Subject: Cat-faced serving robot for restaurants

Hello,

We build service trolleys and dining-room equipment for restaurant chains. Their waiters lose hours carrying dishes, so we want a self-driving serving robot with a friendly, animated cat face. We plan 6,000 a year on our own assembly line.

It should carry four separate table orders per trip, up to 10 kg each. Each order needs a surface of about 430 x 320 mm (rounded corners are fine) with 150 mm clear above it, and must be within reach from both sides of the robot. The robot must notice when dishes have been taken.

It drives at up to 1.2 m/s, climbs 5 degree ramps, and must pass and turn round in a 700 mm aisle. Keep it under 1.45 m tall, so that staff see over it, and under 65 kg, so that two people can lift it.

One charge must last 13 hours without a load. If it runs flat during service, it must be back at work within two minutes. Our existing charger (29.4 V, 6 A, three-pin GX20 plug) should refill it within six hours.

Staff on either side must be able to stop it by hand, from full speed within 0.6 m on a level floor. It has to avoid people and furniture, and stop if it touches something while creeping. Expect 200 N from a hand leaning on a tray's edge, 200 N from a slap on the stop control, and 120 N sideways at the head; none may break it. It works indoors, IP20, but a spilled drink must not reach the electronics.

In house we press, weld, mould, machine, die-cast and paint. Regular suppliers forge, extrude, blow-mould, spin, print, and make circuit boards and drives.

Regards,
Product management

**Design reasoning**

**What four dinners ask of a narrow robot**

I plan for 55 kg empty and 95 kg loaded. On a 5 degree ramp the loaded robot needs 95 x 9.81 x sin 5° = 81 N, plus some 28 N of rolling drag at 3 percent. The 700 mm aisle limits the base, and the dishes stand high above it, so grip and tipping decide more than strength does.

**Columns in front and behind, so both sides stay open**

Four corner posts would stand where people reach in. A single rear mast leaves the sides open, but the trays then hang from one end. With two 30 x 10 mm aluminium bars, 200 N at the front edge, 417 mm out, bends them 14 mm (200 x 417³ / (3 x 69,000 x 5,000)). Deeper bars would take height from the dishes.

I therefore hold each tray at both ends, between a front and a rear column. Each column has two 30 x 30 x 4 mm uprights of aluminium 6063. The front pair also carries the head, which arches over the top tray.

The trays lie 329, 526, 742 and 960 mm above the floor. The upper three ride on carriers bolted between the columns; the lowest one's carriers stand on four steel spacers. A lean of 200 N on a side edge puts about 234 N on each of the nearer carrier's two tray screws. That gives 234 x 96 mm = 22.5 N m, or 52 MPa at the screw hole; the dishes add about 5 MPa.

**Turning on the spot in the aisle**

Car-like steering needs room to swing. Two driven wheels on the middle line of a round base need none, and the whole robot turns inside a 600 mm circle. Four swivel casters steady it.

Between tyre and battery bay there are only 70 mm, too few for an in-line gearmotor of this torque. I choose 6.5 inch hub motors instead, with no gearing. At 6.5 N m rated, two wheels push 2 x 6.5 / 0.0825 = 158 N against the 109 N of the ramp. The peak of 16 N m is beyond what the tyres can grip. The tyre's 155 N acts 30 mm from the clamp, and a side force of up to 0.8 x 155 N acts 82.5 mm below the axle. Together they make 15 N m, or some 40 MPa in the 17 mm axle. Two 6003 bearings carry each wheel.

**Keeping weight on the driven tyres**

With wheels sprung from the base, the payload would go to the casters, and the tyres would keep only their spring load. Springs of 155 N a tyre, as the full robot needs, would leave the casters only 230 of an empty one's 540 N, and it would tip sooner.

Each wheel therefore hangs on a rocker, pivoted 115 mm ahead of the axle, whose nose stands on a front caster. The trailing caster touches the floor 58 mm ahead of the pivot, so the tyre takes 58 / 173, a third, of the pivot's load. A light spring adds to it. I estimate 115 N a tyre empty and 155 N loaded. The casters then share about 620 N; even if two bore it all, 310 N would stay under their 400 N each. The wheel moves 9 mm each way.

The arm is die-cast in A380: it joins two hubs, a clamp and ribs in one piece, and 12,000 a year justify the die. Its cores taper, and the bores are reamed afterwards.

**Stopping without throwing the soup**

The stop button sits in the crown, on the middle line and about 1,255 mm up, within reach of both sides. It makes the driver brake at 1.7 m/s², with 5.6 N m a wheel or 136 N at most. Loaded, that is 1.4 m/s² and 0.50 m from full speed. I estimate that the rear casters lift at 1.9 m/s² in the worst loading, so the limit stays below that. Down a 5 degree ramp the brake uses its full force, which at 75 kg, with two orders on top, is 136 / 75 = 1.8 m/s²; 6 N m a wheel, or 145 N, would reach the 1.9. That is too close for an estimate: the lifting point must be measured, and raised by the ballast and wider base, before release. The driver's delay comes on top, and may take 0.08 s of the brief's 0.6 m. If ballast brings the empty robot to 65 kg, the loaded one needs 0.56 m, and only 0.04 s are left. A timer then cuts the drive supply.

**Seeing, and feeling what was not seen**

A lidar hangs in a gap round the base, with over 220 degrees of free view. Two depth cameras low in front look outward and up. A third under the chin sees the floor from 0.4 m ahead of the bumper. A crown camera reads position from the ceiling. Infrared sensors behind each tray notice the dishes.

The bumper gives 4 mm onto two switches, then an aluminium bar meets steel posts. At the loaded robot's 1.4 m/s² those 4 mm suffice only up to 0.11 m/s, or 0.10 with ballast, so the bumper serves creeping and the sensors serve driving. A delay of 0.08 s would leave only 0.04 m/s, so the creeping speed must be set from the measured delay.

Neither lidar nor bumper covers the rear, so the controller never drives the robot backwards. After a touch it stops, turns on the spot away from the pressed side, and goes on ahead. The bumper's nose stands only 4 mm outside the circle of that turn, so turning frees it.

**A battery that leaves like a drawer**

A fixed pack would keep a flat robot out of service for hours. Mine slides out at the rear without tools, with the hatch as its face. The socket floats 1.1 mm each way, and two tapered posts guide it home before the contacts meet. The pack holds 25.2 V x 28.8 Ah = 726 Wh, from seven groups of nine cells. Groups of eight would hold 645 Wh, and at 50 W last only 12.9 hours. The GX20 socket sits behind a soft flap.

That socket reaches only the pack inside, so each robot comes with a spare pack and a cradle to charge it in. The cradle is a steel plate with the robot's own battery bay and battery socket on it, so a pack fits one way only. Its 40 mm feet keep the hatch off the table. The existing charger plugs into a GX20 socket there, behind a blocking diode and a 7.5 A fuse. The model shows the robot alone.

**Boards under the lowest tray**

Boards and computer stand on the deck under a moulded cover. A gutter sheds spills to the sides, and the service lid lies on a raised rim with a foam gasket. The boards breathe downward through the deck. Leads pass through lined windows and climb inside the columns; the motors' leads have slack where they leave the arms. Three neighbouring leads on the power board, for stop button, driver and computer, have different plugs, because a swap there could short a supply rail.

**Shapes that suit 6,000 a year**

- Covers and trays are moulded in ABS, mostly with 3 mm walls, with draft and cored bosses. The tall column shells are 4.4 mm over most of their field, to carry the melt up from the lower edge.
- Lights are diffusing PC, and mats are pressed silicone.
- The 6 mm base plate and 5 mm deck are large and full of holes, so they are cut by laser. Small brackets are blanked, and bent where needed.
- Uprights and carriers are sawn from stock and drilled in jigs. The four posts between plate and deck are turned.
- Motors, casters, dampers, battery, driver, computer, sensors, display and switches are bought.

**Building it, and getting back in**

The base plate takes the suspension, battery bay, driver, low cameras and bumper. The deck follows, then boards, cover and front column. The upper trays go in from the rear with their carriers before the rear column closes them in. The head is built on the bench and plugs in at the neck. White shells, service lid, bottom tray and battery come last.

For service, the bottom tray, its carriers and the lid lift off to bare the fuses and boards. A wheel comes out sideways once the bumper, the skirts and its bridge are off.

**Check against the brief**

- **Volume:** not shown. The tooling suits 6,000 a year, but cycle times must be worked out, and a laser cutter found, as neither your shops nor your regular suppliers list one.
- **Cat face:** the 10.1 inch display and the ears are there; the animation must still be made.
- **Orders:** met. The surface is about 490 x 398 mm, with at least 175 mm clear between trays. Under the sloping head, the top tray keeps 150 mm clear over 361 mm of its depth. Both sides are open.
- **Noticing dishes:** to be tested, above all in daylight.
- **Size:** met, within 537 x 565 mm, turning inside 600 of the aisle's 700 mm, and about 1,290 of 1,450 mm tall.
- **Mass:** met only as drawn, at 55 kg planned; the pieces may add up to 58.3 of the 65. Whether the 6.7 kg left suffice for wheel brakes, wider base and ballast is still to be worked out.
- **Speed:** met; 140 rpm gives 1.2 m/s.
- **Ramp:** met on torque. Grip needs a friction of 109 / 310 = 0.35, so greasy tiles are to be tested.
- **Running time:** to be tested. At an estimated 48 to 50 W the pack lasts 15.1 to 14.5 hours, and still 13 when it has worn to 90 percent; fully loaded and always moving, about 8.
- **Back in two minutes:** to be tested. The swap is quick, but the computer must restart. The spare pack waits charged in its cradle.
- **Charging:** to be tested, with the robot switched off; 28.8 / 6 = 4.8 hours leave 1.2 of the six for the tail of the charge. If that runs over, a diode with less drop is needed.
- **Stopping:** to be tested. The brake gives 0.50 m on the level, or 0.56 m with ballast, plus the driver's delay, and needs friction of 136 / 310 = 0.44. Downhill it takes longer.
- **Avoiding and touching:** to be tested ahead, where low things nearer than 0.4 m are left to the bumper. Whether it always turns free after a touch is to be tested too. Touching a wall is missed: the head reaches 288 mm ahead of the robot's middle and the bumper's nose only 279, so the head meets upright things first, and nothing there feels them. Its front edge needs a contact strip that stops the robot. Behind, it is met on the level while the robot goes ahead, as it never drives backwards; in a turn the head's front corners sweep about 28 mm outside the rear shell, so the strip must feel sideways too. Stopped on a ramp, it can still creep back unseen until the wheels have brakes.
- **Tray edge:** the carriers hold, as even a lean right over one screw gives some 85 MPa with the dishes, and 6063-T6 yields at 170; the moulded tray is to be tested.
- **Slap on the stop:** to be tested on the bonded crown plate.
- **Shove at the head:** missed. The uprights hold; their screwed feet and the moulded head are to be tested. If the front pair takes it alone, 59 N m on each gives 19 MPa, against the same 170. But I estimate that an empty robot tips at only 40 N. The stance is too narrow: it must be widened, and ballast added low down, within the 65 kg. Whether the base then still turns in the aisle has to be worked out.
- **IP20 and spills:** to be tested with poured water.

One more weakness: there is no mechanical brake. Switched off, the robot rolls on a ramp, so it must be parked on the level. The wheels need brakes that hold without power, slip before the robot tips, and can be freed by hand. Room for them in or beside the hubs must still be found.

The model that follows has neither the wider stance with its ballast, nor the wheel brakes, nor the head's contact strip yet, and the robot can't be released without them.

design.py (build123d, millimetres) builds the pieces and their assembly, and ends with product, the parts list, where each made piece names the folder of its shop programs. Its other words: bodies: what moves as one, the first standing still; joins: how the copies of a body hold; joints: a tree, each at 0 in the pose drawn; stops: copies that meet at the end of a range; loops: pins that close a linkage; followers: pushed along until they touch; rolls: how it runs on the floor; springs: their two ends; cables: drawn only; order: each copy with the way it comes from, and how far; show: about six seconds of the product at work; along: threaded on before the wire is fixed; carries: the load of its use; yearly: how many are made in a year; spec: the ratings, loads, sizes and flows of such a product; drives: what moves each axis; tools: tool points with their payload. Part 1 of 4:

FILE: design.py
import math
from functools import cache

from build123d import *

# ---------------------------------------------------------------- sizes of the skin
R = 267  # base and columns
WALL = 3
SEAM, WELL_FLOOR = 0.3, 2.5
COLLAR_BOTTOM, COLLAR_TOP = 203, 282
NECK_SEAM, CAP_SEAM = 981, 912
LINER_Y, LINER_FOOT, LINER_GAP = 207, 304, 1.2  # a liner hangs from its upper screws, and grows into the gap at its foot
LEDGE_X, LEDGE_Z, LEDGE_T, COLLAR_PIN = 241, 213.5, 2, (252, 9)  # each end of the collar is forked on a pin in the deck
LEADER, LEADER_WALL = [(260, 207), (258, 270), (76, 270), (74, 308), (118, 330), (116, 700), (137, 990)], 4.4  # half width, height
LAP_T, LAP_L, LAP_SPANS = 1.3, 4, {-1: (250, 278), 1: (219, 247)}  # each shell has a tongue behind the other's wall
# edges of the white shells: half width, height
FLARE = [(200, COLLAR_TOP), (178, 286), (162, 296), (149, 311), (139, 332), (132, 365)]
FRONT_EDGE = FLARE + [(128, 415), (125, 500), (125, 600), (127, 700), (133, 800), (140, 900), (146, NECK_SEAM), (149, 1015)]
REAR_EDGE = FLARE + [(128, 415), (125, 500), (125, 600), (128, 700), (135, 800), (143, CAP_SEAM), (147, 975), (146, 1025), (136, 1066), (113, 1097), (79, 1116), (40, 1124), (0, 1126)]
CAP_CURL = [(R, CAP_SEAM), (266, 985), (262, 1050), (255, 1095), (245, 1126), (230, 1155)]  # radius, height

# head, in side view (y, z)
HEAD_PULL = Vector(0, -math.cos(math.radians(50)), math.sin(math.radians(50)))
COWL_LINE = [(-335, 950), (-310, 1000), (-285, 1050), (-265, 1087), (-246, 1114), (-220, 1147), (-190, 1182), (-161, 1209), (-131, 1228), (-101, 1239), (-70, 1245), (-40, 1247), (0, 1246), (50, 1243), (110, 1239), (160, 1236), (300, 1227)]
NECK_LINE = [(-232, 900), (-223.5, NECK_SEAM), (-213, 1038), (-197, 1089), (-177, 1130), (-157, 1161), (-135, 1186), (-111, 1205), (-81, 1219), (-50, 1226), (-19, 1229), (40, 1229), (110, 1227), (175, 1225), (300, 1221)]
LINER_LINE = [(-213, 900), (-LINER_Y, NECK_SEAM), (-196, 1034), (-178, 1082), (-158, 1118), (-132, 1150), (-106, 1171), (-78, 1186), (-48, 1195), (-14, 1200), (22, 1202), (68, 1203), (147, 1203), (300, 1203)]
# round the head from chin to tail: cowl's edge; lean, curl and height of the cowl's side; the neck's outer edge; how late the neck flares
HEAD_ROWS = [
    ((0, -285, 1050), 6, 0.034, 30, (0, -267, 960), 2.5),
    ((50, -283, 1054), 6, 0.036, 28, (50, -262, 960), 2.3),
    ((89, -278, 1063), 6, 0.034, 26, (92, -251, 960), 1.9),
    ((118, -268, 1081), 7, 0.030, 23, (126, -235, 963), 1.6),
    ((137, -252, 1106), 9, 0.020, 20, (149, -221, 985), 1.5),
    ((146, -231, 1134), 12, 0.008, 18, (156, -204, 1070), 1.2),
    ((150, -205, 1165), 14, 0, 18, (160, -177, 1130), 1),
    ((151, -176, 1196), 15, 0, 24, (162, -150, 1170), 1),
    ((152, -146, 1219), 12, 0, 38, (164, -122, 1197), 1),
    ((152, -112, 1236), 10, 0.001, 58, (165, -90, 1216), 1),
    ((151, -70, 1245), 8, 0.001, 70, (163, -55, 1225), 1),
    ((147, -25, 1247), 8, 0.001, 66, (159, -15, 1229), 1),
    ((140, 20, 1245), 8, 0, 40, (152, 25, 1229), 1),
    ((127, 70, 1241), 8, 0, 22, (138, 77, 1228), 1),
    ((101, 122, 1238), 8, 0, 18, (109, 133, 1226), 1),
    ((58, 152, 1236), 8, 0, 18, (62, 167, 1225), 1),
    ((0, 160, 1236), 8, 0, 18, (0, 176, 1225), 1)]
# the head liner's bevel: its rim, its crease
LINER_ROWS = [
    ((141, -228, 930), (125, -211, 930)), ((146, -223, NECK_SEAM), (130, -LINER_Y, NECK_SEAM)), ((152, -213, 1038), (134, -196, 1034)),
    ((157, -197, 1089), (137, -178, 1082)), ((159, -177, 1130), (138, -158, 1118)), ((161, -150, 1170), (139, -132, 1150)),
    ((163, -122, 1197), (139, -106, 1171)), ((164, -90, 1216), (139, -78, 1186)), ((162, -55, 1225), (138, -48, 1195)),
    ((158, -15, 1229), (135, -14, 1200)), ((151, 25, 1229), (130, 22, 1202)), ((137, 77, 1228), (118, 68, 1203)),
    ((108, 132, 1226), (92, 114, 1203)), ((62, 166, 1225), (53, 141, 1203)), ((0, 175, 1225), (0, 147, 1203))]
COWL_WALL, NECK_WALL, COWL_ROUND = 3.5, 3.8, 2
FACE_TILT, CROWN_TILT = 49.5, -3.7
FACE = Plane((0, -212, 1165), (1, 0, 0), Vector(0, 0, 1).rotate(Axis.X, FACE_TILT))
CROWN = Plane((0, 0, 1251.5), (1, 0, 0), Vector(0, 0, 1).rotate(Axis.X, CROWN_TILT))
EAR_ROOT, EAR_TIP = 64, 139
EAR_BACK = (-72, 1291, -38.5)  # y, z and slope of the ear's back
GLASS = [(0, -106), (60, -103), (103, -91), (127, -66), (138, -30), (142, 12), (138, 48), (125, 73), (98, 88), (50, 95), (0, 97)]
GLASS_T, TAPE = 1.8, 0.1
DISPLAY = (229, 149, 6)
LENS_V = -89
CROWN_PLATE = [(0, -86), (33, -78), (55, -52), (62, -15), (58, 25), (47, 60), (27, 81), (0, 87)]
CROWN_T = 2
CROWN_DISC, CROWN_LENS_D = [(44.5, 3), (31, 5)], 16  # radius and height of the camera disc's rim and top; a seam runs round each
CROWN_BLEND, CROWN_HOLLOW = [(51, 0), (47.5, 0.9)], [(49, -2), (46, 0), (42, 0), (41, 1.5), (31, 3)]  # the disc stands on a mound; its underside has a land for the microphones
CROWN_CAMERA_Y, STOP_Y = -34, 50
EAR_LIGHT = [(-118, 1266), (-106, 1278), (-88, 1285), (-72, 1281), (-58, 1271)], [(-115, 1264), (-102, 1273), (-88, 1277), (-74, 1275), (-60, 1268)]
CHIN = (116, 25, 1033)  # width, height, level
CHIN_LENS = (-267, 1038)  # close under the slot's upper lip: it sees from level to 68 degrees down, the floor from 0.4 m ahead of the bumper
CAMERA_TILT = 35
HEAD_TILT = 40  # the head's screws run along HEAD_PULL, and its frame's slope is square to it
NECK_GATE_X, COWL_GATE_X, HEAD_LINER_GATE_X, SKIRT_GATE_Y = 163.5, 150.8, 161.5, 264.3  # small flats at the widest point take the gates
BAND_SEAM_RUN = 67  # a hairline crosses the white band on each side of the face
CROWN_HATCH, CROWN_HATCH_R = (80, 42, 139), 32  # width, length, y
STOP_WELL_D, STOP_WELL_DEPTH = 50, 9
STOP_CAP_D, STOP_PROUD = 27, 7  # latched, the cap still stands 3 proud, with 11 for the fingers all round
MIC_RADIUS, MIC_COUNT = 38, 6

# base
RIM_TILT = 3.7
RIM = Plane((0, 0, 145), (1, 0, 0), Vector(0, 0, 1).rotate(Axis.X, RIM_TILT))  # the skirt's upper edge
SKIRT_BOTTOM, SKIRT_R, SKIRT_DRAFT, SKIRT_CURL, SKIRT_OPENING = 20, 260.8, 2.5, 9, 247
BAND_R, BAND_LEAN, BAND_GAP, GAP_FLOOR, GAP_SEAM_R = 266.3, 24, 0.8, 15, 248
CORE = [(0, -101), (120, -94), (216, -70), (221, 60), (236, 125), (275, 170), (275, 310), (0, 310)]  # the wall behind the lidar
FASCIA_SEAM = [(0, -249), (140, -168), (178, -172), (215, -208), (215, -300), (0, -300)]
EYE_YAW, EYE_REACH, EYE_SIDE, EYE_Z = 30, 232, -52, 113  # the low cameras' windows
EYE_WINDOW = (82, 19)
POCKET_FLOOR, POCKET_BROW, POCKET_BLEND, NOSE_AXIS_Y = 100, 222, 6, -244
POCKET_END = [(124, -212, POCKET_FLOOR), (146, -224, POCKET_FLOOR), (172, -190, 143)]
BUMPER = [(258, 81), (266, 77.5), (269, 73), (269.3, 64), (271, 55), (274, 45), (275, 36), (272, 28), (265, 23), (256, 21)]  # radius, height
BUMPER_SHIFT, BUMPER_INSIDE, BUMPER_SIDE, BUMPER_END, BUMPER_TRAVEL = 4, 264.4, 260.5, -66, 4
BUMPER_GATE = Vector(0, -BUMPER_SHIFT - BUMPER_INSIDE - 1.3, 22.5)  # a tab under the nose takes the gate
BUMPER_TAIL = [(BUMPER_END, -20), (BUMPER_END, 42), (-80, 63), (-104, 76), (-140, 84), (-140, 120)]  # its ends in side view
BUMPER_OPENING = 68  # degrees to each side
BAR, BAR_ANGLE = [(259, 40), (262, 29), (269.6, 29), (272.2, 34), (272.2, 39), (271, 45), (259, 45)], 65  # the bar behind the bumper's nose: radius, height; degrees to each side
BAR_STOP, BAR_STOP_ANGLES = (20, 30), (17, 48)  # four steel posts under the base plate end its travel, 2 mm before the switches' own
HATCH_WIDTH, HATCH_SILL, HATCH_TOP, HATCH_GAP = 234, 40, 199.5, 0.8
GRIP = (80, 21, 78)  # width, height, level
GRIP_FLOOR_Y, GRIP_HOOK_W = 243, 64  # its roof is open, so that fingers hook behind the skin
LATCH = (80, 33, 133)
LATCH_TRAVEL = 6
FLAP = (56, 78, 263)
FLAP_FLOOR_Y, FLAP_GRIP = 249, 0.3  # the soft flap is this much larger than its pocket
TETHER_D, TETHER_BARB, TETHER_DROP, FLAP_PULL = 3, 4.4, 28, 14  # the flap stays on a barbed tail, and swings aside on it
SOCKET_D, SOCKET_FLATS = 20, 18.6  # GX20
KEY_ANGLE, KEY_Z, KEY_D = 96, 48, 19
KEY_LUG_D, KEY_LUG_R = 3, 9  # the notch that keeps a 19 mm switch from turning
COVER_BOTTOM = 272
COVER_RIM = [(0, 316), (12, 316), (24, 316), (32, 313), (37.5, 297), (43, 286), (52, 283), (64, 283), (77, 283), (90, 283)]  # degrees from the front, height
LIGHT_BAND_ANGLE, LIGHT_BAND_R = 76, (248, 263)

# trays
TRAY_LEVELS = (329, 526, 742, 960)  # top of each mat
TRAY = (498, 406, 146)  # across, fore and aft, corner radius
TRAY_RIM, TRAY_TAB, TRAY_BOTTOM, TRAY_WALL = 3, 15, -16, 3.5
MAT_T, TRAY_FLOOR = 2, -5
SIDE_TAB, END_TAB, TAB_R = 94, 288, 4
TRAY_LIGHT_LENGTH, TRAY_LIGHT_TOP = 292, -7
TRAY_RIBS_X, TRAY_RIBS_Y = (-222, -185, -120, -25, 25, 120, 185, 222), range(-138, 139, 23)
TRAY_SCREW_Y = 118
GROOVE_PITCH, GROOVE_COUNT, MAT_BORDER = 13, 29, 7

# ---------------------------------------------------------------- sizes of the frame and the running gear
PLATE_Z, PLATE_T, PLATE_R, PLATE_BACK = 65, 6, 256, 240
PLATE_TOP = PLATE_Z + PLATE_T
DECK_Z, DECK_T, DECK_R = 206, 5, 261
DECK_TOP = DECK_Z + DECK_T
POST_D = 20
UPRIGHT, UPRIGHT_WALL, UPRIGHT_X, UPRIGHT_Y = 30, 4, 65, 214
FRONT_UPRIGHT_TOP, REAR_UPRIGHT_TOP = 1075, 1000
UPRIGHT_BACK = UPRIGHT_Y + UPRIGHT
FOOT_T, FOOT_W, FOOT_TOE, FOOT_TOP, FOOT_SCREW_Y, FOOT_SCREW_Z = 5, 170, 150, 288, (162, 188), (236, 276)
FOOT_LINE = [(FOOT_TOE, DECK_TOP + FOOT_T / 2), (UPRIGHT_Y - FOOT_T / 2, DECK_TOP + FOOT_T / 2), (UPRIGHT_Y - FOOT_T / 2, FOOT_TOP)]
DUCT, HEAD_DUCT, HEAD_DUCT_RUNS, DUCT_LINING = (60, 30, 8), (60, 56, 8), (50, 155), 2  # the cables' ways through the 5 mm sheets: length, width, corner
FOOT_DUCT_Z = 255
CARRIER = (30, 10, -16.5)  # width, height, middle below the mat
CARRIER_WINDOW, LEAD_HOLE = (33, 14), 8  # in the liners; the hole passes a JST PH plug
SHELL_LEVELS = [TRAY_LEVELS[0] + 30, *(z - 34 for z in TRAY_LEVELS[1:])]  # a straight driver passes the trays
SHELL_SCREW_X, SHELL_SEAT_Y, REAR_SCREW_Z, CAP_SCREW_Z, LINER_SLOT = 92, 222, 890, 1085, 3
SENSOR_RISE, SENSOR_Y, SENSOR_EYE_X, SENSOR_EYE_D, SENSOR_SCREW_X = 24, 220, 6, 7, 29
LIGHT_SOCKET, LIGHT_SOCKET_AT = (20, 7, 6), (135, 156)  # a tray unplugs here
FRAME_T, FRAME_BEND, FRAME_WIDTH, FRAME_SCREW_Z = 5, 8, 160, (915, 970)
FRAME_KNEE, FRAME_ROOF = Vector(0, -UPRIGHT_BACK - FRAME_T / 2, 1092), 1228
FRAME_SLOPE = Vector(0, 1, 0).rotate(Axis.X, HEAD_TILT)
FRAME_LINE = [(FRAME_KNEE.Y, 903), (FRAME_KNEE.Y, FRAME_KNEE.Z), (FRAME_KNEE.Y + (FRAME_ROOF - FRAME_KNEE.Z) / math.tan(math.radians(HEAD_TILT)), FRAME_ROOF), (10, FRAME_ROOF)]
TYRE_D, TYRE_W, WHEEL_X = 165, 45, 190  # 6.5 inch hub motor
AXLE_Z, AXLE_D, AXLE_FLAT = TYRE_D / 2, 17, 7
ARM_X, ARM_W, ARM_BEAM, ARM_WEB, TAIL_T = 141, 37.4, 34, 4, 7
ARM_RIBS, ARM_FILLET = ((-90, -45), (-69, 45), (-48, -45), (-27, 45)), 1.5  # y and lean
WHEEL_BAY, BRIDGE_X, BRIDGE_L, BRIDGE_T = TYRE_D + 11, 218, 216, 5  # a wheel comes out sideways when its bridge is off
PIVOT, ARM_EYE, TOWER_EYE = (-115, 92), (52, 104), (52, 189)  # y, z
PIVOT_D, BUSH_D, EYE_PIN_D, EYE_BUSH_D, LEAD_IN = 10, 14, 6, 8, 0.5
NOSE_YS, NOSE_Z, NOSE_D, NOSE_L = (-152, -170), 79, 15, 25  # the arm is a rocker: its nose stands on a front caster, so the payload presses on the tyre too
FRONT_CASTER, OUTRIGGER_T, OUTRIGGER_R = (103, -188), 6, (11, 9)  # a bracket under the nose sets the caster inboard, as far ahead as the round base allows
PINCH_Z, PINCH_SEAT, SLIT = AXLE_Z - AXLE_FLAT - 3.1, 13, 3
ARM_SWING = 4.5  # degrees each way: 18 mm at the wheel, 12 at the caster
CHEEK_T, CHEEK_W, FORK_L, TOWER_L, TOWER_TOP = 4, 50, 44, 52, 200  # pivot fork and damper tower
FORK_SCREW_Y, TOWER_SCREW_Y, BUFFER_Y = (-13, 13), (0, 17), -17
DOWEL, FORK_DOWELS, FOOT_DOWEL = (4, 10), ((9, -15), (-9, 15)), (77, 175)
BUFFER, CLEVIS_W = (10, 6, 6), 16  # the buffer: diameter, height, stud
CHEEK_X, CHEEK_Z = (CHEEK_W - CHEEK_T) / 2, PLATE_TOP + CHEEK_T / 2
FORK_LINE = [(-CHEEK_X, PIVOT[1] + 14), (-CHEEK_X, CHEEK_Z), (CHEEK_X, CHEEK_Z), (CHEEK_X, PIVOT[1] + 14)]
TOWER_LINE = [(CHEEK_X, CHEEK_Z), (-CHEEK_X, CHEEK_Z), (-CHEEK_X, TOWER_TOP), (CHEEK_X, TOWER_TOP), (CHEEK_X, TOWER_EYE[1] - 13)]
SPRING_SEAT, SPRING_FITTED, SPRING_D, SPRING_WIRE = 120, 56, 26, 2  # 2 N/mm, 30 N as fitted: a tyre bears 115 N empty, 155 N loaded, and the casters the rest
DAMPER_TOP, DAMPER_STROKE = 158, 13.2
CASTER_D, CASTER_TRAIL, CASTER_STEM, CASTER_WINDOW, REAR_CASTER = 50, 15, (10, 15), 42, (125, 162)
BATTERY = (190, 205, 108)  # 7S9P pack of 18650 cells
BATTERY_Y, BAY_T, BAY_X, BAY_ROOF = 15, 2, 96.5, 182  # the bay leads the pack within 0.5
GUIDE_POST, GUIDE_POST_X, SOCKET_FLOAT = (8, 24, 3, 9), 26, 1.1  # the socket floats sideways, and two posts find the pack 14 mm before the contacts: diameter, length, tip, cone
BATTERY_END, BATTERY_EAR = BATTERY_Y + BATTERY[1], 3
BAY_END = BATTERY_END - BATTERY_EAR - 2
HATCH_SCREWS = [(x, BATTERY_END, z) for z in (92, 144) for x in (104, -104)]  # the hatch is the battery's face
BAY_LINE = [(-BAY_X - 17, PLATE_TOP + 1), (-BAY_X, PLATE_TOP + 1), (-BAY_X, BAY_ROOF), (BAY_X, BAY_ROOF), (BAY_X, PLATE_TOP + 1), (BAY_X + 17, PLATE_TOP + 1)]
BOLT, BOLT_Y, BOLT_BEVEL, BOLT_BITE, KEEPER_END = (16, 6), 243, 5, 3.5, 250  # the latch's bolt, and the end of the tongue that it enters
GUIDE_X, GUIDE_Z, GUIDE_Y, GUIDE_W, GUIDE_L, GUIDE_T, GUIDE_TIP = 163, 52, -143, 32, 28, 4, -177  # bumper guides; they stand wide apart, so that a hit on a flank pushes the near one in
GUIDE_SPRING = (10, 1, 7, 18, 24)  # outside, wire, coils, fitted, free: 9 N each
CAMERA = (90, 25, 25)  # depth camera with two M3 holes 45 apart
CAMERA_SCREW_X, BRACKET_T, BRACKET_W = 22.5, 3, 64
GUIDE_LINE = [(side * (GUIDE_W - GUIDE_T) / 2, z) for side, z in ((-1, GUIDE_Z - 11), (-1, PLATE_Z - GUIDE_T / 2), (1, PLATE_Z - GUIDE_T / 2), (1, GUIDE_Z - 11))]
LIDAR_Y, DRIVER_Y, COMPUTER_Y = -165, -76, -15
POWER_BOARD, CONTROL_BOARD, SENSOR_BOARD = (190, 90), (130, 80), (66, 40)
POWER_AT, CONTROL_AT, BOARD_EDGE, BOARD_T, STANDOFF, POWER_PROP_X = (-70, 98), (100, 98), 5, 1.6, 8, -50


def both(points):
    """Each point and its mirror image."""
    return [(side * p[0], *p[1:]) for p in points for side in (1, -1)[:1 + bool(p[0])]]


def corners(x, y, at=(0, 0)):
    return [(at[0] + i * x, at[1] + j * y) for i in (1, -1) for j in (1, -1)]


def board_holes(size, at=(0, 0)):
    return corners(size[0] / 2 - BOARD_EDGE, size[1] / 2 - BOARD_EDGE, at)


def power_holes(at=(0, 0)):
    return board_holes(POWER_BOARD, at) + [(at[0] + POWER_PROP_X, y) for x, y in board_holes(POWER_BOARD, at)[:2]]


def polar(r, angle):
    """A point in plan, by its angle from the front."""
    return r * math.sin(math.radians(angle)), -r * math.cos(math.radians(angle))


def eye_plane(side):
    """The face of the fascia round a low camera's window; z is where the camera looks."""
    turn = Rot(0, 0, side * EYE_YAW)
    return Plane(turn * Pos(side * EYE_SIDE, -EYE_REACH, EYE_Z) * Rot(90 - CAMERA_TILT, 0, 0))


def on_frame(x, run, lift=0.0):
    """A point of the head frame's slope."""
    return FRAME_KNEE + FRAME_SLOPE * run + HEAD_PULL * lift + Vector(x, 0, 0)


# where things stand
POSTS = both([(95, -62), (170, 115)])
REAR_CASTERS, FRONT_CASTERS = both([REAR_CASTER]), both([FRONT_CASTER])
CASTERS = REAR_CASTERS + FRONT_CASTERS
NOSE_SCREWS = both([(ARM_X, y) for y in NOSE_YS])
SKIRT_TOWERS = {-1: both([(*polar(238, 80), PLATE_Z - BRIDGE_T)]), 1: both([(205, 122, PLATE_Z), (45, 228, PLATE_Z)])}
BRIDGE_SCREWS = corners(226, 98)
SKIRT_LUGS = both([(0, -247), polar(247, 55)])
BUMPER_STOPS = both([polar(BAR[0][0] - BAR_STOP[0] / 2, a) for a in BAR_STOP_ANGLES])
FASCIA_BOSSES = both([(134, -208)])
CORE_BOSSES = both([(55, -88), (180, 148)])
COVER_TOWERS = corners(195, 36)
TRAY_POST_YS, TRAY_POST = (-FOOT_SCREW_Y[1], FOOT_SCREW_Y[0]), (8, 90)  # the bottom tray stands on four hexagon spacers, and comes off from above with its carriers and the lid
TRAY_POSTS, LID_Z = both([(UPRIGHT_X, y) for y in TRAY_POST_YS]), DECK_TOP + FOOT_T + TRAY_POST[1]
LID, LID_CORNERS, LID_T, LID_Y, LID_BAR_Y = (372, 374), (90, 30), 1.5, sum(TRAY_POST_YS) / 2, 46  # over the screws of boards, computer and lidar, and over the fuses
BOTTOM_CARRIER_L = TRAY_POST_YS[1] - TRAY_POST_YS[0] + 18
GUTTER_Z, GUTTER_Y, GUTTER_RISE = 300, 196, 1 / 3  # a spill runs round the lid and off the sides
COAMING_IN, COAMING_W, GASKET_T, GASKET_FITTED, LID_STOP_D = 3, 18, 3, 2, 5.8  # the lid lies on a raised rim and a foam gasket
COAMING_Z, LID_SCREW_IN = LID_Z - GASKET_FITTED, COAMING_IN + COAMING_W / 2
LID_SCREWS = both([*((LID[0] / 2 - LID_SCREW_IN, y) for y in (-70, 30, 130)), (151, -165)])
SEAL_LINE = [(173, 280), (195, 283.5), (209, 293), (218, 301)]  # y, z: the seal between deck cover and collar follows the collar's edge, and its ends stand above any spill
SEAL, SEAL_SEAT_R = (2, 5), 262.6  # thickness and width; it is squeezed to 1.4
VENTS = both([(62, -125)])  # the boards breathe through the deck, into the lidar's gap
SPEAKERS = both([(150, -135)])
BAY_SCREWS = both([(BAY_X + 10, 100), (BAY_X + 10, 200)])
DRIVER_SCREWS = corners(69, 40, (0, DRIVER_Y))
COMPUTER_SCREWS = corners(50, 51, (0, COMPUTER_Y))
SOCKET_SCREWS = both([(42, 2)])
LIDAR_SCREWS = [(x, LIDAR_Y + y) for x, y in (polar(22, a) for a in (60, 180, 300))]
SPEAKER_SCREWS = [(x + d, y) for x, y in SPEAKERS for d in (-40, 40)]
GUIDE_SCREW_X, SWITCH_SCREW_X, SWITCH_Y = 6, 13, GUIDE_Y + 33
GUIDE_SCREWS = both([(GUIDE_X + d, GUIDE_Y) for d in (-GUIDE_SCREW_X, GUIDE_SCREW_X)])
SWITCH_SCREWS = both([(GUIDE_X + d, SWITCH_Y) for d in (-SWITCH_SCREW_X, SWITCH_SCREW_X)])
FORK_SCREWS = both([(ARM_X, PIVOT[0] + d) for d in FORK_SCREW_Y])
BUFFERS = both([(ARM_X, TOWER_EYE[0] + BUFFER_Y)])
TOWER_SCREWS = both([(ARM_X, TOWER_EYE[0] + d) for d in TOWER_SCREW_Y])
PLATE_DOWELS = [(side * ARM_X + x, PIVOT[0] + y) for side in (1, -1) for x, y in FORK_DOWELS]
DECK_DOWELS, COLLAR_PINS = corners(*FOOT_DOWEL), corners(*COLLAR_PIN)
FOOT_SCREWS = [p for y in FOOT_SCREW_Y for p in corners(UPRIGHT_X, y)]
STANDOFFS = power_holes(POWER_AT) + board_holes(CONTROL_BOARD, CONTROL_AT) + COMPUTER_SCREWS
MODULE_X, MODULE_Y, MODULE_SCREW_Y, MODULE_EAR = 150, -40, 34, 3  # amplifier on the left, radio on the right
MODULE_SCREWS = corners(MODULE_X, MODULE_SCREW_Y, (0, MODULE_Y))
DUCT_X, DUCT_Y = 92, -15  # the cables' ways through the deck
PLATE_DUCT_Y = -140
CAMERA_SINK = WALL + 1  # from the fascia's face to the camera's
BRACKET_FOOT_Y = -186
BRACKET_SCREWS = [tuple(Vector(side * EYE_SIDE + d, BRACKET_FOOT_Y).rotate(Axis.Z, side * EYE_YAW))[:2] for side in (1, -1) for d in (-CAMERA_SCREW_X, CAMERA_SCREW_X)]
CHIN_CAMERA = Plane(Pos(0, *CHIN_LENS) * Rot(90 + CAMERA_TILT, 0, 0))
LOW_CAMERA = Plane(Pos(0, -EYE_REACH, EYE_Z) * Rot(90 - CAMERA_TILT, 0, 0) * Pos(0, 0, -CAMERA_SINK))  # before it is turned outward
CHIN_SCREW_Z = 1078


def behind(camera, v):
    """A point (y, z) in the middle of the bracket behind a camera."""
    p = camera.from_local_coords((0, v, -CAMERA[2] - BRACKET_T / 2))
    return p.Y, p.Z


LOW_KNEE, LOW_FOOT_Z, CHIN_FOOT_Y = behind(LOW_CAMERA, -14), PLATE_TOP + BRACKET_T / 2, -UPRIGHT_BACK - FRAME_T - BRACKET_T / 2
LOW_BRACKET_LINE = [(BRACKET_FOOT_Y + 8, LOW_FOOT_Z), (LOW_KNEE[0], LOW_FOOT_Z), LOW_KNEE, behind(LOW_CAMERA, 11)]
CHIN_KNEE = behind(CHIN_CAMERA, (behind(CHIN_CAMERA, 0)[0] - CHIN_FOOT_Y) / math.sin(math.radians(CAMERA_TILT)))
CHIN_BRACKET_LINE = [(CHIN_FOOT_Y, CHIN_SCREW_Z + 8), CHIN_KNEE, behind(CHIN_CAMERA, -11)]
BROW_SCREWS, FRAME_SCREWS = both([(68, 195)]), both([(55, 90)])  # x, run up the slope
TAIL_SCREWS = both([(66, 85, 1224)])
HATCH_SCREW = Vector(0, 148, 1226)
CHEEK_SCREWS = both([(80, -262, 1076)])
CROWN_CAMERA_SCREW_X = 21
LATCH_SCREWS, LATCH_BACK = both([(48, 0, 0), (24, 0, 22)]), 248
CROWN_CAMERA_SCREWS = both([(CROWN_CAMERA_SCREW_X, CROWN_CAMERA_Y)])
LIGHT_ANGLES = (0, LIGHT_BAND_ANGLE, -LIGHT_BAND_ANGLE)
LIGHT_DUCT_ANGLES, LIGHT_DUCT_R = (0, 46, -46), 253  # notches in the deck's rim, where the lights' leads are laid in
LIGHT_DUCTS, KEY_DUCTS = [polar(LIGHT_DUCT_R, a) for a in LIGHT_DUCT_ANGLES], both([(186, 140)])
PLATE_DUCTS, GROMMET = [(0, PLATE_DUCT_Y), *KEY_DUCTS], (10, 14, 18)  # bore, groove, flange
# where the plugs stand on the boards
POWER_PLUGS = {"battery": (40, -30), "drives": (-34, -30), "charger": (86, -24), "controller": (88, 2),
               **{name: (x, 38) for name, x in (("amplifier", -76), ("button", -62), ("link", -31), ("stop", -10), ("driver", 9.5), ("computer", 40), ("key", 58))}}
CONTROL_PLUGS = {"supply": (-58, 14), "link": (-58, -10), **{name: (x, -34) for name, x in (("computer", -42), ("driver", -28), ("left bumper", -8), ("right bumper", 4), ("head", 33))},
                 **{f"light {k}": (58, y) for k, y in enumerate((-18, -3, 12), 1)}, **{f"tray {k}": (x, 34) for k, x in enumerate((-39, -19, 19, 39), 1)}}
NECK_PLUG, NECK_PLUG_Z, NECK_PLUG_RISE, NECK_EAR = (84, 22, 20), 840, 26, 3  # the head's leads end in one plug, between the front uprights
CHARGE_PLUG_L = 10
TRAY_PLUGS = {"bus": (0, -13.5), "right": (17, -13.5), "left": (-17, -13.5)}
CORES = {3: 2.5, 4: 3.3, 5: 4.2, 6: 5, 10: 8.5}  # tap drills
POST_TAP, CARRIER_TAP = (15, 19), (15, 18)  # depth of thread and of hole
SLIT_TOP = AXLE_Z - AXLE_D / 2 + 1
SHOULDERS = {5: (4, 4, 9, 3), 6: (5, 9.5, 10, 4.5), 10: (8, 13, 16, 7)}  # thread, its length, head, its height
COLLAR_PIN_D, COLLAR_PIN_L = 5, 5
GUIDE_BACK, GUIDE_BORE, GUIDE_MOUTH = GUIDE_Y + GUIDE_W / 2, 6.3, 7.5  # the wide front hole lets one end of the bumper give alone
GUIDE_HEAD = GUIDE_BACK + SHOULDERS[6][3]
STOP_TRAVEL, BUTTON_TRAVEL, PLUNGER_TRAVEL, KEY_TURN = 4, 2, 6, 90


# ---------------------------------------------------------------- shapes that several pieces share
UP, BACK, RIGHT = Vector(0, 0, 1), Vector(0, 1, 0), Vector(1, 0, 0)
ON_FLOOR = (Align.CENTER, Align.CENTER, Align.MIN)


def block(x0, x1, y0, y1, z0, z1):
    return Solid.make_box(x1 - x0, y1 - y0, z1 - z0, Plane((x0, y0, z0)))


def rod(at, way, d, length, draft=0.0, start=0.0):
    """A cylinder from start to length along way; with draft it widens as it goes."""
    plane = Plane(Vector(at) + Vector(way).normalized() * start, z_dir=way)
    if not draft:
        return Solid.make_cylinder(d / 2, length - start, plane)
    return Solid.make_cone(d / 2, d / 2 + (length - start) * math.tan(math.radians(draft)), length - start, plane)


def flipped(p):
    return Vector(-p.X, p.Y, p.Z)


def ring(points):
    """The edges of a closed line, from its right half; an end that is off the middle is closed by a straight line."""
    points = [Vector(p) for p in points]
    a, b, n = points[0], points[-1], len(points)
    ways = [Vector(points[1].X, 0, 0) if abs(a.X) < 1e-6 else (points[1] - a) * 1.5 - (points[2] - points[1]) * 0.5,
            Vector(-points[-2].X, 0, 0) if abs(b.X) < 1e-6 else (b - points[-2]) * 1.5 - (points[-2] - points[-3]) * 0.5]
    right = Edge.make_spline(points, ways, parameters=list(range(n)), scale=False)
    left = Edge.make_spline([flipped(p) for p in points[::-1]], [-flipped(w) for w in ways[::-1]], parameters=list(range(n)), scale=False)
    top, bottom = ([Edge.make_line(p, flipped(p))] if abs(p.X) > 1e-6 else [] for p in (b, flipped(a)))
    return [right, *top, left, *bottom]


def along(points, i):
    """The direction of a half ring at its point i."""
    last = len(points) - 1
    if i in (0, last) and abs(points[i].X) < 1e-6:
        return Vector(1 if i == 0 else -1, 0, 0)
    return (points[min(i + 1, last)] - points[max(i - 1, 0)]).normalized()


def outline(points, inset=0.0):
    """A flat face within the ring of these half-outline points, set in by inset."""
    points = [Vector(p) for p in points]
    return Face(Wire(ring([p + Vector(0, 0, 1).cross(along(points, i)) * inset for i, p in enumerate(points)])))


def closed(faces):
    solid = Solid(Shell(faces))
    return solid.fix() if solid.volume > 0 else Solid(solid.wrapped.Reversed())


def sleeve(rings, inset, pull, flat=False):
    """The solid inside a wall that is lofted through half rings, which narrow toward pull; set in by inset, and run out along pull to two flat ends. With flat, the last ring is its end."""
    moved = []
    for k, points in enumerate(rings):
        before, after = rings[max(k - 1, 0)], rings[min(k + 1, len(rings) - 1)]
        normals = [along(points, i).cross(after[i] - before[i]).normalized() for i in range(len(points))]
        way = 1 if normals[len(points) // 2].X > 0 else -1
        moved.append([p - n * way * inset for p, n in zip(points, normals)])
    if flat:
        moved[-1] = [p - pull * inset for p in rings[-1]]
    levels = [p.dot(pull) for points in rings for p in points]
    ends = [ring([p + pull * (level - p.dot(pull)) for p in points]) for points, level in ((moved[0], min(levels) - 20 - inset), (moved[-1], max(levels) + 20 + inset))]
    wires = [ring(points) for points in moved]
    skins = [Shell.make_loft([Wire([e]) for e in pair], True).face() for run in ([ends[0], wires[0]], [wires[-1], ends[1]])[:2 - flat] for pair in zip(*run)]
    skins += Shell.make_loft([Wire(edges) for edges in wires], len(wires) == 2).faces()
    return closed([*skins, *(Face(Wire(edges)) for edges in (ends[0], wires[-1] if flat else ends[1]))])


def under(line, rise=0.0):
    """All that lies under and behind a side-view line of the head, which is moved outward by rise."""
    curve = Edge.make_spline([(-260, y, z) for y, z in line])
    points = [(curve @ (k / 40)) + Vector(1, 0, 0).cross(curve % (k / 40)) * rise for k in range(41)]
    corners = [points[-1], Vector(-260, points[-1].Y, 700), Vector(-260, points[0].Y, 700), points[0]]
    edges = [Edge.make_spline(points), *(Edge.make_line(p, q) for p, q in zip(corners, corners[1:]))]
    return Solid.extrude(Face(Wire(edges)), (520, 0, 0))


def slope(y0, z0, angle):
    return lambda y: z0 + (y - y0) * math.tan(math.radians(angle))


def blend(first, second, y0, y1):
    """The height of a line that follows first to y0, and second from y1, with a round between."""
    rate = lambda f, y: (f(y + 0.01) - f(y - 0.01)) / 0.02
    knee = (second(y1) - first(y0) + rate(first, y0) * y0 - rate(second, y1) * y1) / (rate(first, y0) - rate(second, y1))

    def height(y):
        if not y0 < y < y1:
            return first(y) if y <= y0 else second(y)
        t = (y - y0) / (knee - y0 + math.sqrt((knee - y0) ** 2 + (y0 - 2 * knee + y1) * (y - y0)))
        return (1 - t) ** 2 * first(y0) + 2 * t * (1 - t) * (first(y0) + rate(first, y0) * (knee - y0)) + t * t * second(y1)
    return height


@cache
def cowl_top(inset):
    """All that lies under the face, the forehead, the ears and the crown."""
    face, crown = slope(FACE.origin.Y, FACE.origin.Z, FACE_TILT), slope(0, CROWN.origin.Z, CROWN_TILT)
    brow, ear = blend(face, crown, -150, -88), blend(face, blend(slope(*EAR_BACK), crown, -48, 8), -128, -58)
    z = lambda x, y: brow(y) + (ear(y) - brow(y)) * (max(abs(x) - EAR_ROOT, 0) / (EAR_TIP - EAR_ROOT)) ** 1.6
    normal = lambda x, y: Vector(z(x - 1, y) - z(x + 1, y), z(x, y - 1) - z(x, y + 1), 2).normalized()
    point = lambda x, y: Vector(x, y, z(x, y)) - normal(x, y) * inset
    forehead = Face.make_surface_from_array_of_points([[point(x, y) for y in range(-152, 17, 8)] for x in range(-165, 166, 11)], tol=0.05)
    flats = [Face(Wire.make_polygon([point(-165, a), point(165, a), point(165, b), point(-165, b)])) for a, b in ((-312, -152), (16, 204))]
    top, drop = Shell([forehead, *flats]), Vector(0, 0, -330)
    rim = [e for e in top.edges() if e.length < 320 or not -160 < e.center().Y < 30]
    return closed([*top.faces(), *top.moved(Pos(drop)).faces(), *(Face.extrude(e, drop) for e in rim)])


@cache
def cowl_side(inset):
    edge = [Vector(r[0]) for r in HEAD_ROWS]
    inward = [HEAD_PULL.cross(along(edge, i)).normalized() for i in range(len(edge))]
    point = lambda i, h: edge[i] + HEAD_PULL * h + inward[i] * (0.4 + h * math.tan(math.radians(HEAD_ROWS[i][1])) + HEAD_ROWS[i][2] * h * h)
    return sleeve([[point(i, -6 + (r[3] + 6) * k / 4) for i, r in enumerate(HEAD_ROWS)] for k in range(5)], inset, HEAD_PULL)


@cache
def neck_side(inset):
    """The white band runs from its outer edge up to the cowl, and flares under the chin."""
    def point(row, k):
        top, foot, late = Vector(row[0]), Vector(row[4]), row[5]
        past = 7 / (top - foot).length
        u = -past + (1 + 2 * past) * k / 6
        (r0, a0), (r1, a1) = ((math.hypot(p.X, p.Y), math.atan2(p.X, -p.Y)) for p in (foot, top))
        r, a = r0 + (r1 - r0) * math.copysign(abs(u) ** late, u), a0 + (a1 - a0) * u
        return Vector(r * math.sin(a), -r * math.cos(a), foot.Z + (top.Z - foot.Z) * u)
    return sleeve([[point(row, k) for row in HEAD_ROWS] for k in range(7)], inset, HEAD_PULL)


@cache
def head_liner_side(inset):
    return sleeve([[Vector(rim) + (Vector(crease) - Vector(rim)) * u for rim, crease in LINER_ROWS] for u in (-0.3, 1.4)], inset, -HEAD_PULL)


def below_neck(rise=0.0):
    return under(NECK_LINE, rise) + block(-250, 250, -420, -215, 710, NECK_SEAM + SEAM + rise)


@cache
def cowl_body(inset):
    return cowl_side(inset) & cowl_top(inset)


@cache
def neck_body(inset):
    return neck_side(inset) & under(COWL_LINE, -inset)


@cache
def head_liner_body(inset):
    return head_liner_side(inset) - under(LINER_LINE, inset)


def slab(z0, z1, plane=Plane.XY):
    return block(-420, 420, -420, 420, z0, z1).moved(plane.location)


def tan(angle):
    return math.tan(math.radians(angle))


def rounded(w, h, r, plane):
    face = Face.make_rect(w, h, plane)
    return face.fillet_2d(r, face.vertices())


def tapered(w, h, r, plane, length, draft=0.0):
    """A rounded rectangle that rises from plane, and widens by draft."""
    grow = abs(length) * tan(draft)
    return Solid.make_loft([rounded(w + 2 * g, h + 2 * g, max(r + g, 0.3), plane.offset(z)).outer_wire() for g, z in ((0, 0), (grow, length))], True)


def facing(at, way):
    """An upright plane through at that looks along y."""
    return Plane(at, (1, 0, 0), (0, way, 0))


def prism(points, way):
    return Solid.extrude(Face(Wire.make_polygon(points)), way)


def whole_outline(half, grow):
    """A polygon from its right half, with its sides moved out by grow."""
    points = [Vector(p) for p in (*half[:-1], *((-x, y) for x, y in half[-2:0:-1]))]
    ways = [(b - a).normalized() for a, b in zip(points, points[1:] + points[:1])]
    grow *= math.copysign(1, sum(a.cross(b).Z for a, b in zip(points, points[1:] + points[:1])))
    return Face(Wire.make_polygon([p + (a + b).cross(UP) / (1 + a.dot(b)) * grow for p, a, b in zip(points, ways[-1:] + ways, ways)]))


def turned(edges):
    """The solid that an open line (radius, 0, height) sweeps round z, filled to the axis."""
    a, b = edges[0] @ 0, edges[-1] @ 1
    ends = [b, Vector(0, 0, b.Z), Vector(0, 0, a.Z), a]
    return Solid.revolve(Face(Wire([*edges, *(Edge.make_line(p, q) for p, q in zip(ends, ends[1:]))])), 360, Axis.Z)


def moved_in(points, inset):
    """A rising line (radius, height), set in toward the axis."""
    curve = Edge.make_spline([(r, 0, z) for r, z in points])
    return Edge.make_spline([curve @ (k / 24) + (curve % (k / 24)).cross(BACK) * inset for k in range(25)])


def tower(seat, way, length, inset=0.0, d=14):
    """A hollow screw tower: its end bears at seat, and it opens along way."""
    return rod(Vector(seat) + Vector(way) * inset, way, d - 2 * inset, length + 2 * inset, 1)


def well(seat, way, length, d=14):
    return tower(seat, way, length, WELL_FLOOR, d) + rod(seat, way, 4.5, WELL_FLOOR + 1, start=-1)


def boss(tip, way, length, screw=4.2):
    """A cored boss for a thread-forming screw, from its tip along way into the wall."""
    return rod(tip, way, 2 * screw, length, 0.6) - rod(tip, way, round(0.8 * screw, 1), length + 1, -0.5, -1)


def insert_boss(tip, way, length, d):
    """A cored boss for a heat-set insert of thread d."""
    return rod(tip, way, 2 * d + 1.5, length, 0.6) - rod(tip, way, d + 1, 2 * d, start=-1) - rod(tip, way, d + 0.6, length + 1, -0.6, 2 * d)


def rib(a, b, way, depth, tip=1.5, draft=0.5):
    """A drafted rib whose free edge runs from a to b, and which reaches depth along way."""
    a, b, way = Vector(a), Vector(b), Vector(way)
    return tapered((b - a).length, tip, 0.3, Plane((a + b) / 2, b - a, way), depth, draft)

def folded(line, t, plane, width, radius=None):
    """A bent strip: line is the middle of its thickness t in plane; its inner radii are t, unless radius is given."""
    points = [Vector(p) for p in line]
    ways = [(b - a).normalized() for a, b in zip(points, points[1:])]
    sides, radii = ([], []), []
    for p, a, b in zip(points, [ways[0], *ways], [*ways, ways[-1]]):
        mitre = UP.cross(a + b) / (1 + a.dot(b)) * (t / 2)
        for side, sign in zip(sides, (1, -1)):
            side.append(p + mitre * sign)
            if a.cross(b).length > 1e-6:
                radii.append((side[-1], (radius or t) + t * (a.cross(b).Z * sign < 0)))
    face = Face(Wire.make_polygon([*sides[0], *sides[1][::-1]]))
    for p, r in radii:
        face = face.fillet_2d(r, [face.vertices().sort_by_distance(p)[0]])
    return Solid.extrude(face.moved(plane.offset(-width / 2).location), plane.z_dir * width)


def drilled(points, way, d, depth):
    """Plain holes; at a thread's size they are tapped."""
    return [rod(p, way, d, depth, start=-1) for p in points]


def lead_in(at, way, d):
    """The countersink at the mouth of a bore d that runs along way."""
    return rod(at, way, d + 2 * LEAD_IN, LEAD_IN + 0.5, -45)


def level(points, z):
    return [Vector(*p, z) for p in points]


# ---------------------------------------------------------------- the bodies that the shells are cut from
def column_outline(edge, way):
    """The white shell as seen along y, drawn out toward its own side."""
    shut = edge[-1][0] == 0
    ways = [Vector(-1, 0, 0.04), Vector(-1, 0, 0) if shut else Vector(0.08, 0, 1)]
    sides = [Edge.make_spline([(s * x, 0, z) for x, z in edge], [Vector(s * w.X, 0, w.Z) for w in ways], scale=False) for s in (1, -1)]
    foot = [(edge[0][0], 0, COLLAR_TOP), (290, 0, COLLAR_TOP), (290, 0, COLLAR_BOTTOM), (-290, 0, COLLAR_BOTTOM), (-290, 0, COLLAR_TOP), (-edge[0][0], 0, COLLAR_TOP)]
    lines = [Edge.make_line(p, q) for p, q in zip(foot, foot[1:])] + ([] if shut else [Edge.make_line(sides[0] @ 1, sides[1] @ 1)])
    return Solid.extrude(Face(Wire(sides + lines)).moved(Pos(0, way * SEAM / 2, 0)), (0, way * 300, 0))


def drum(inset=0.0, top=1200):
    return rod((0, 0, 150), UP, 2 * (R - inset), top - 150)


def spine_body(inset=0.0):
    """The drum, which leans in toward the top of the spine."""
    return turned([moved_in([(R, 270), (R, 480), (R, 680), (R, 830), *CAP_CURL], inset)])


def shell_seats(way, levels):
    return [Vector(x, way * SHELL_SEAT_Y, z) for z in levels for x in (SHELL_SCREW_X, -SHELL_SCREW_X)]


REAR_LEVELS, CAP_LEVELS = [*SHELL_LEVELS[:3], REAR_SCREW_Z], [SHELL_LEVELS[3], CAP_SCREW_Z]


def liner_seats(way):
    return [Vector(x, way * UPRIGHT_Y, z) for z in SHELL_LEVELS[::3] for x in (UPRIGHT_X, -UPRIGHT_X)]


@cache
def liner_body(way, inset):
    """A shallow pan, whose rounded sides run from its flat face out to the white shell's edge."""
    edge = [Vector(x, z) for x, z in [(166, 290), *(REAR_EDGE if way > 0 else FRONT_EDGE)[3:]]]
    radius = lambda z: R if way < 0 or z < CAP_SEAM else R - (R - CAP_CURL[4][0]) * ((z - CAP_SEAM) / (CAP_CURL[4][1] - CAP_SEAM)) ** 3
    reach = math.radians(70)

    def point(i, angle):
        out = along(edge, i).cross(UP)
        rim = edge[i] - out * 1.5
        depth = max(math.sqrt((radius(rim.Y) - WALL) ** 2 - rim.X ** 2) - LINER_Y, 9)
        across = 6 + 0.55 * depth
        p = rim + out * across * (math.sin(angle) / math.sin(reach) - 1)
        return Vector(p.X, way * (LINER_Y + depth * (1 - math.cos(angle)) / (1 - math.cos(reach))), p.Y)
    return sleeve([[point(i, math.radians(a)) for i in range(len(edge))] for a in (86, 69, 52, 35, 17, 0)], inset, BACK * -way, True)


def liner_room(way, rise=0.0):
    """Where a liner may stand: inside the white shell, above the deck cover."""
    return (spine_body if way > 0 else drum)(WALL + SEAM + rise) & slab(LINER_FOOT + LINER_GAP, 1140 if way > 0 else NECK_SEAM)


def flap_pocket(inset=0.0):
    return tapered(FLAP[0] + 2 * inset, FLAP[1] + 2 * inset, 13 + inset, facing((0, FLAP_FLOOR_Y - inset, FLAP[2]), 1), 40, 1.5)


def skirt_body(inset=0.0):
    foot, top = SKIRT_BOTTOM + inset, 215
    body = rod((0, 0, foot), UP, 2 * (SKIRT_R - inset), top - foot, SKIRT_DRAFT)
    return body.fillet(SKIRT_CURL - inset, body.faces().sort_by(Axis.Z)[0].edges())


def skirt_opening(way, grow=0.0):
    """The hole in the skirt's floor, less the tongues that carry its towers."""
    tongues = [rod((x, y, 0), UP, 22 - 2 * grow, 40) + prism([Vector(x, y).normalized().rotate(Axis.Z, a) * (11 - grow) + Vector(x, y) * k for a, k in ((90, 1), (-90, 1), (-90, 1.1), (90, 1.1))], UP * 40) for x, y, z in SKIRT_TOWERS[way]]
    return rod((0, 0, 10), UP, 2 * (SKIRT_OPENING + grow), 16).cut(*tongues)


def sector(half_angle, z0, z1, draft=0.0):
    """A wedge of the plan, ahead of the robot's middle."""
    rings = [Wire.make_polygon([(0, -g, z), (*polar(330, half_angle - g / 4), z), (0, -620, z), (*polar(330, g / 4 - half_angle), z)]) for z, g in ((z0, 0), (z1, (z1 - z0) * tan(draft)))]
    return Solid.make_loft(rings, True)


def hatch_outline(grow=0.0):
    """The battery hatch as seen from behind; it widens a little upward."""
    x, z = HATCH_WIDTH / 2 + grow, HATCH_SILL - grow
    face = Face(Wire.make_polygon([(2 - x, 150, z), (x - 2, 150, z), (x + 1, 150, 230), (-x - 1, 150, 230)]))
    return Solid.extrude(face.fillet_2d(24 + grow, face.vertices().sort_by(Axis.Z)[:2]), BACK * 170)


def hatch_opening(grow=0.0):
    """What the hatch takes from the skirt's wall."""
    return hatch_outline(HATCH_GAP + grow) - rod((0, 0, 0), UP, 2 * SKIRT_OPENING, 240)


def band_body(inset=0.0, low=BAND_GAP):
    r = BAND_R - inset / math.cos(math.radians(BAND_LEAN))
    return Solid.make_cone(r - low * tan(BAND_LEAN), r - 90 * tan(BAND_LEAN), 90 - low, RIM.offset(low))


def core_wall(inset, z0, z1, draft=8):
    def section(z):
        grow = (DECK_Z - z) * tan(draft) - inset
        face = whole_outline(CORE, grow)
        return face.fillet_2d(45 + grow, face.vertices()).outer_wire().moved(Pos(0, 0, z))
    return Solid.make_loft([section(z0), section(z1)], True)


def gap_body(inset=0.0, low=BAND_GAP):
    """The grey band, the floor of the lidar gap and the wall behind it."""
    return band_body(inset, low) & (slab(-60, GAP_FLOOR - inset, RIM) + core_wall(inset, 130, DECK_Z - inset))


@cache
def eye_pockets(inset=0.0):
    """The two scoops of the fascia, with blended corners; they meet round a conical nose."""
    a, b, c = map(Vector, POCKET_END)
    end = Plane(a, z_dir=(b - a).cross(c - a))
    brow = Plane((*polar(POCKET_BROW, EYE_YAW), 135), z_dir=(*polar(1, EYE_YAW), tan(5)))
    pocket = block(-40, 260, -330, -110, POCKET_FLOOR - inset, 165).split(eye_plane(1).offset(-inset)).split(end.offset(-inset)).split(brow.offset(-inset))
    inner = [e for e in pocket.edges() if -39 < e.center().X < 259 and -329 < e.center().Y and e.center().Z < 164]
    nose = Axis((0, NOSE_AXIS_Y, 0), UP)
    start = Plane(nose.position, z_dir=RIGHT.rotate(Axis.Z, EYE_YAW))
    pocket = pocket.fillet(POCKET_BLEND + inset, inner).split(start)
    section = min(pocket.faces(), key=lambda face: abs(start.to_local_coords(face.center()).Z))
    return pocket + Solid.revolve(section.rotate(nose, -2 * EYE_YAW), 2 * EYE_YAW, nose) + pocket.mirror(Plane.YZ)


def fascia_outline(grow=0.0):
    face = whole_outline(FASCIA_SEAM, grow)
    return Solid.extrude(face.fillet_2d(POCKET_BLEND - grow, [face.vertices().sort_by_distance((*FASCIA_SEAM[0], 0))[0]]), UP * 200)


def eye_window(side, grow=0.0):
    return tapered(EYE_WINDOW[0] + 2 * grow, EYE_WINDOW[1] + 2 * grow, EYE_WINDOW[1] / 2 - 0.5 + grow, eye_plane(side).offset(-WALL - 0.5), 8, 3)


def bumper_body(inset=0.0):
    sides = prism([(s * (BUMPER_SIDE - inset - (BUMPER_END - y) * tan(3)), y, 0) for s, y in ((1, -20), (1, -320), (-1, -320), (-1, -20))], UP * 100)
    return turned([moved_in(BUMPER[::-1], inset)]).rotate(Axis.Z, 90).moved(Pos(0, -BUMPER_SHIFT, 0)) & sides


def behind_bumper(grow=0.0):
    return rod((0, -BUMPER_SHIFT, -20), UP, 2 * (BUMPER_INSIDE + grow), 140) + prism([(-320, y - grow, z) for y, z in (*BUMPER_TAIL, (320, 120), (320, -20))], RIGHT * 640)


def bar_body(grow=0.0):
    section, angle = Face(Wire.make_polygon([(0, -r - grow, z) for r, z in BAR])), BAR_ANGLE + 5 * grow
    return Solid.revolve(section.rotate(Axis.Z, -angle), 2 * angle, Axis.Z).moved(Pos(0, -BUMPER_SHIFT, 0))


def lid_outline(inset, z):
    """The lid's outline, set in by inset."""
    face = Face.make_rect(LID[0] - 2 * inset, LID[1] - 2 * inset, Plane((0, LID_Y, z)))
    for end, r in zip((0, -1), LID_CORNERS):
        face = face.fillet_2d(r - inset, face.vertices().group_by(Axis.Y)[end])
    return face


def lid_ring(inset, z, height, draft=0.0):
    return Solid.make_loft([lid_outline(inset - grow, z + rise).outer_wire() for grow, rise in ((0, 0), (abs(height) * tan(draft), height))], True)


def gutter(inset):
    """The sunk floor round the coaming; it rises toward the liners, so that nothing runs under them."""
    floor = [(-300, y, GUTTER_Z - inset + GUTTER_RISE * (abs(y) - GUTTER_Y)) for y in (-GUTTER_Y - 30, -GUTTER_Y, GUTTER_Y, GUTTER_Y + 30)]
    return prism(floor, RIGHT * 600) - lid_ring(COAMING_IN + inset, COAMING_Z + 1 - inset, -8, 3)


@cache
def cover_body(inset):
    """The deck cover: it slopes down to the collar's edge at each side."""
    rim = COVER_RIM + [(180 - a, z) for a, z in COVER_RIM[-2::-1]]
    edge = R - WALL - SEAM
    slope = sleeve([[Vector(*polar(edge + 0.9 * (top - z), a), z) for a, top in rim] for z in (262, 314)], inset, UP)
    return (slope & rod((0, 0, 250), UP, 2 * (edge + 0.4 - inset), LINER_FOOT - inset - 250, -1)) - gutter(inset)


def tray_body(inset, z0, z1, draft=-1.0):
    """The tray's outline, set in by inset at z0."""
    return tapered(TRAY[0] - 2 * inset, TRAY[1] - 2 * inset, TRAY[2] - inset, Plane.XY.offset(z0), z1 - z0, draft)


def hump(length, z0, z1, lean, plane=Plane.YZ):
    """A tab or a notch that runs right across the tray; length is at its top, whose corners are round."""
    half = [(length / 2 + (z1 - z0) * tan(lean), z0), (length / 2, z1)]
    face = Face(Wire.make_polygon([plane.from_local_coords((s * x, z, -300)) for s in (1, -1) for x, z in half[::s]]))
    return Solid.extrude(face.fillet_2d(TAB_R, face.vertices().group_by(Axis.Z)[-1]), plane.z_dir * 600)


def light_notch(grow=0.0, z0=TRAY_BOTTOM - 2):
    """Room for the two lights, and for their LED strips, in the tray's rim."""
    return hump(TRAY_LIGHT_LENGTH + 2 * grow, z0, TRAY_LIGHT_TOP + grow, 2) - tray_body(8 + grow, -60, 10, 0)


def carrier_channels(grow=0.0, depth=10):
    """Room under the tray for its carriers, and for the lights' wires beside them."""
    top = Plane.XY.offset(CARRIER[2] + CARRIER[1] / 2 + grow)
    return [tapered(CARRIER[0] + 1 + 2 * grow, 480, 1, top.shift_origin((x, 0, top.origin.Z)), -depth, 2) for x in (UPRIGHT_X, -UPRIGHT_X)] + [
        tapered(8 + 2 * grow, 60, 1, top.shift_origin((x, TRAY[1] / 2, top.origin.Z)), -depth, 2) for x in (SHELL_SCREW_X, -SHELL_SCREW_X)]


TRAY_SEATS = level(corners(UPRIGHT_X, TRAY_SCREW_Y), CARRIER[2] + CARRIER[1] / 2)


def along_pull(face, back, ahead):
    """A flat face, drawn out along the head's pull with draft."""
    wider = scale(face, 1 + 0.15 * (back + ahead) / face.area ** 0.5, about=face.center(), mode=Mode.PRIVATE)
    return Solid.make_loft([face.outer_wire().moved(Pos(HEAD_PULL * -back)), wider.face().outer_wire().moved(Pos(HEAD_PULL * ahead))], True)


def crown_recess():
    """The crown plate's seat and the opening in it; the seat's front wall leans with the mould's pull."""
    top = [(x, y - 3.2 * (y < 0)) for x, y in CROWN_PLATE]
    rings = [outline(points, -grow).outer_wire().moved(CROWN.offset(z).location) for points, grow, z in ((CROWN_PLATE, SEAM, -CROWN_T - TAPE), (top, 0.5, 1))]
    return [Solid.make_loft(rings, True), along_pull(outline(CROWN_PLATE, 5.2).moved(CROWN.offset(-COWL_WALL).location), 1, 3)]


def crown_hatch_face(grow, rise):
    w, length, y = CROWN_HATCH
    return rounded(w + 2 * grow, 2 * length + 2 * grow, CROWN_HATCH_R + grow, Plane(CROWN.from_local_coords((0, y + length / 2, rise)), CROWN.x_dir, CROWN.z_dir))


def ear_outline(side, grow=0.0, x0=128, x1=170):
    upper, lower = ([Vector(0, y, z + s * grow) for y, z in line] for line, s in zip(EAR_LIGHT, (1, -1)))
    for line in (upper, lower):
        line[0], line[-1] = line[0] - BACK * grow, line[-1] + BACK * grow
    face = Face(Wire([Edge.make_spline(upper), Edge.make_line(upper[-1], lower[-1]), Edge.make_spline(lower), Edge.make_line(upper[0], lower[0])]))
    return Solid.extrude(face.moved(Pos(side * x0, 0, 0)), RIGHT * side * (x1 - x0))


def ear_port(side, grow=0.0, x0=134):
    return tapered(14 + 2 * grow, 3 + 2 * grow, 1, Plane((side * x0, EAR_LIGHT[0][2][0], 1279.5), (0, 1, 0), (side, 0, 0)), 14)


def ear_recess(side, x1=170):
    return (ear_outline(side, 0.15, x1=x1) - cowl_side(1.9)) + ear_port(side, 0.4)


def chin_slot(grow=0.0, y0=-250, length=50):
    return tapered(CHIN[0] - 2 + 2 * grow, CHIN[1] - 2 + 2 * grow, CHIN[1] / 2 - 1.5 + grow, facing((0, y0, CHIN[2]), -1), length, 2)


def chin_body(inset=0.0):
    return chin_slot(-0.45 - inset, -240, 60).split(CHIN_CAMERA.offset(0.5 + inset))


def neck_opening():
    """The window in the neck's top that the cowl hides; it leaves a ledge all round."""
    plane = Plane((0, 0, 0), (1, 0, 0), HEAD_PULL)
    edge = [Vector(*tuple(plane.to_local_coords(Vector(row[0])))[:2]) for row in HEAD_ROWS]
    window = Solid.extrude(outline(edge, 10).moved(plane.offset(800).location), HEAD_PULL * 300)
    return window.cut(*(rod(p, HEAD_PULL, 26, 80, start=-80) for p in CHEEK_SCREWS))


BROW_SEATS = [on_frame(x, run, -FRAME_T / 2) for x, run in BROW_SCREWS]
HEAD_SEATS = [*BROW_SEATS, *(on_frame(x, run, -FRAME_T / 2) for x, run in FRAME_SCREWS), *map(Vector, TAIL_SCREWS), HATCH_SCREW]


# ---------------------------------------------------------------- white shells and black liners
def collar_ledge(way):
    """A shelf inside the collar's right end, with a flared fork for the deck's pin."""
    x, y = COLLAR_PIN
    shelf = rib((LEDGE_X, way * 2, LEDGE_Z), (R + 5, way * 2, LEDGE_Z), BACK * way, 115, LEDGE_T)
    half = [(COLLAR_PIN_D / 2 + 2.5, 1), (COLLAR_PIN_D / 2 + 0.25, y - 3), (COLLAR_PIN_D / 2 + 0.15, y + 4)]
    return shelf - prism([(x + s * w, way * run, DECK_TOP - 1) for s in (1, -1) for w, run in half[::s]], UP * 8)
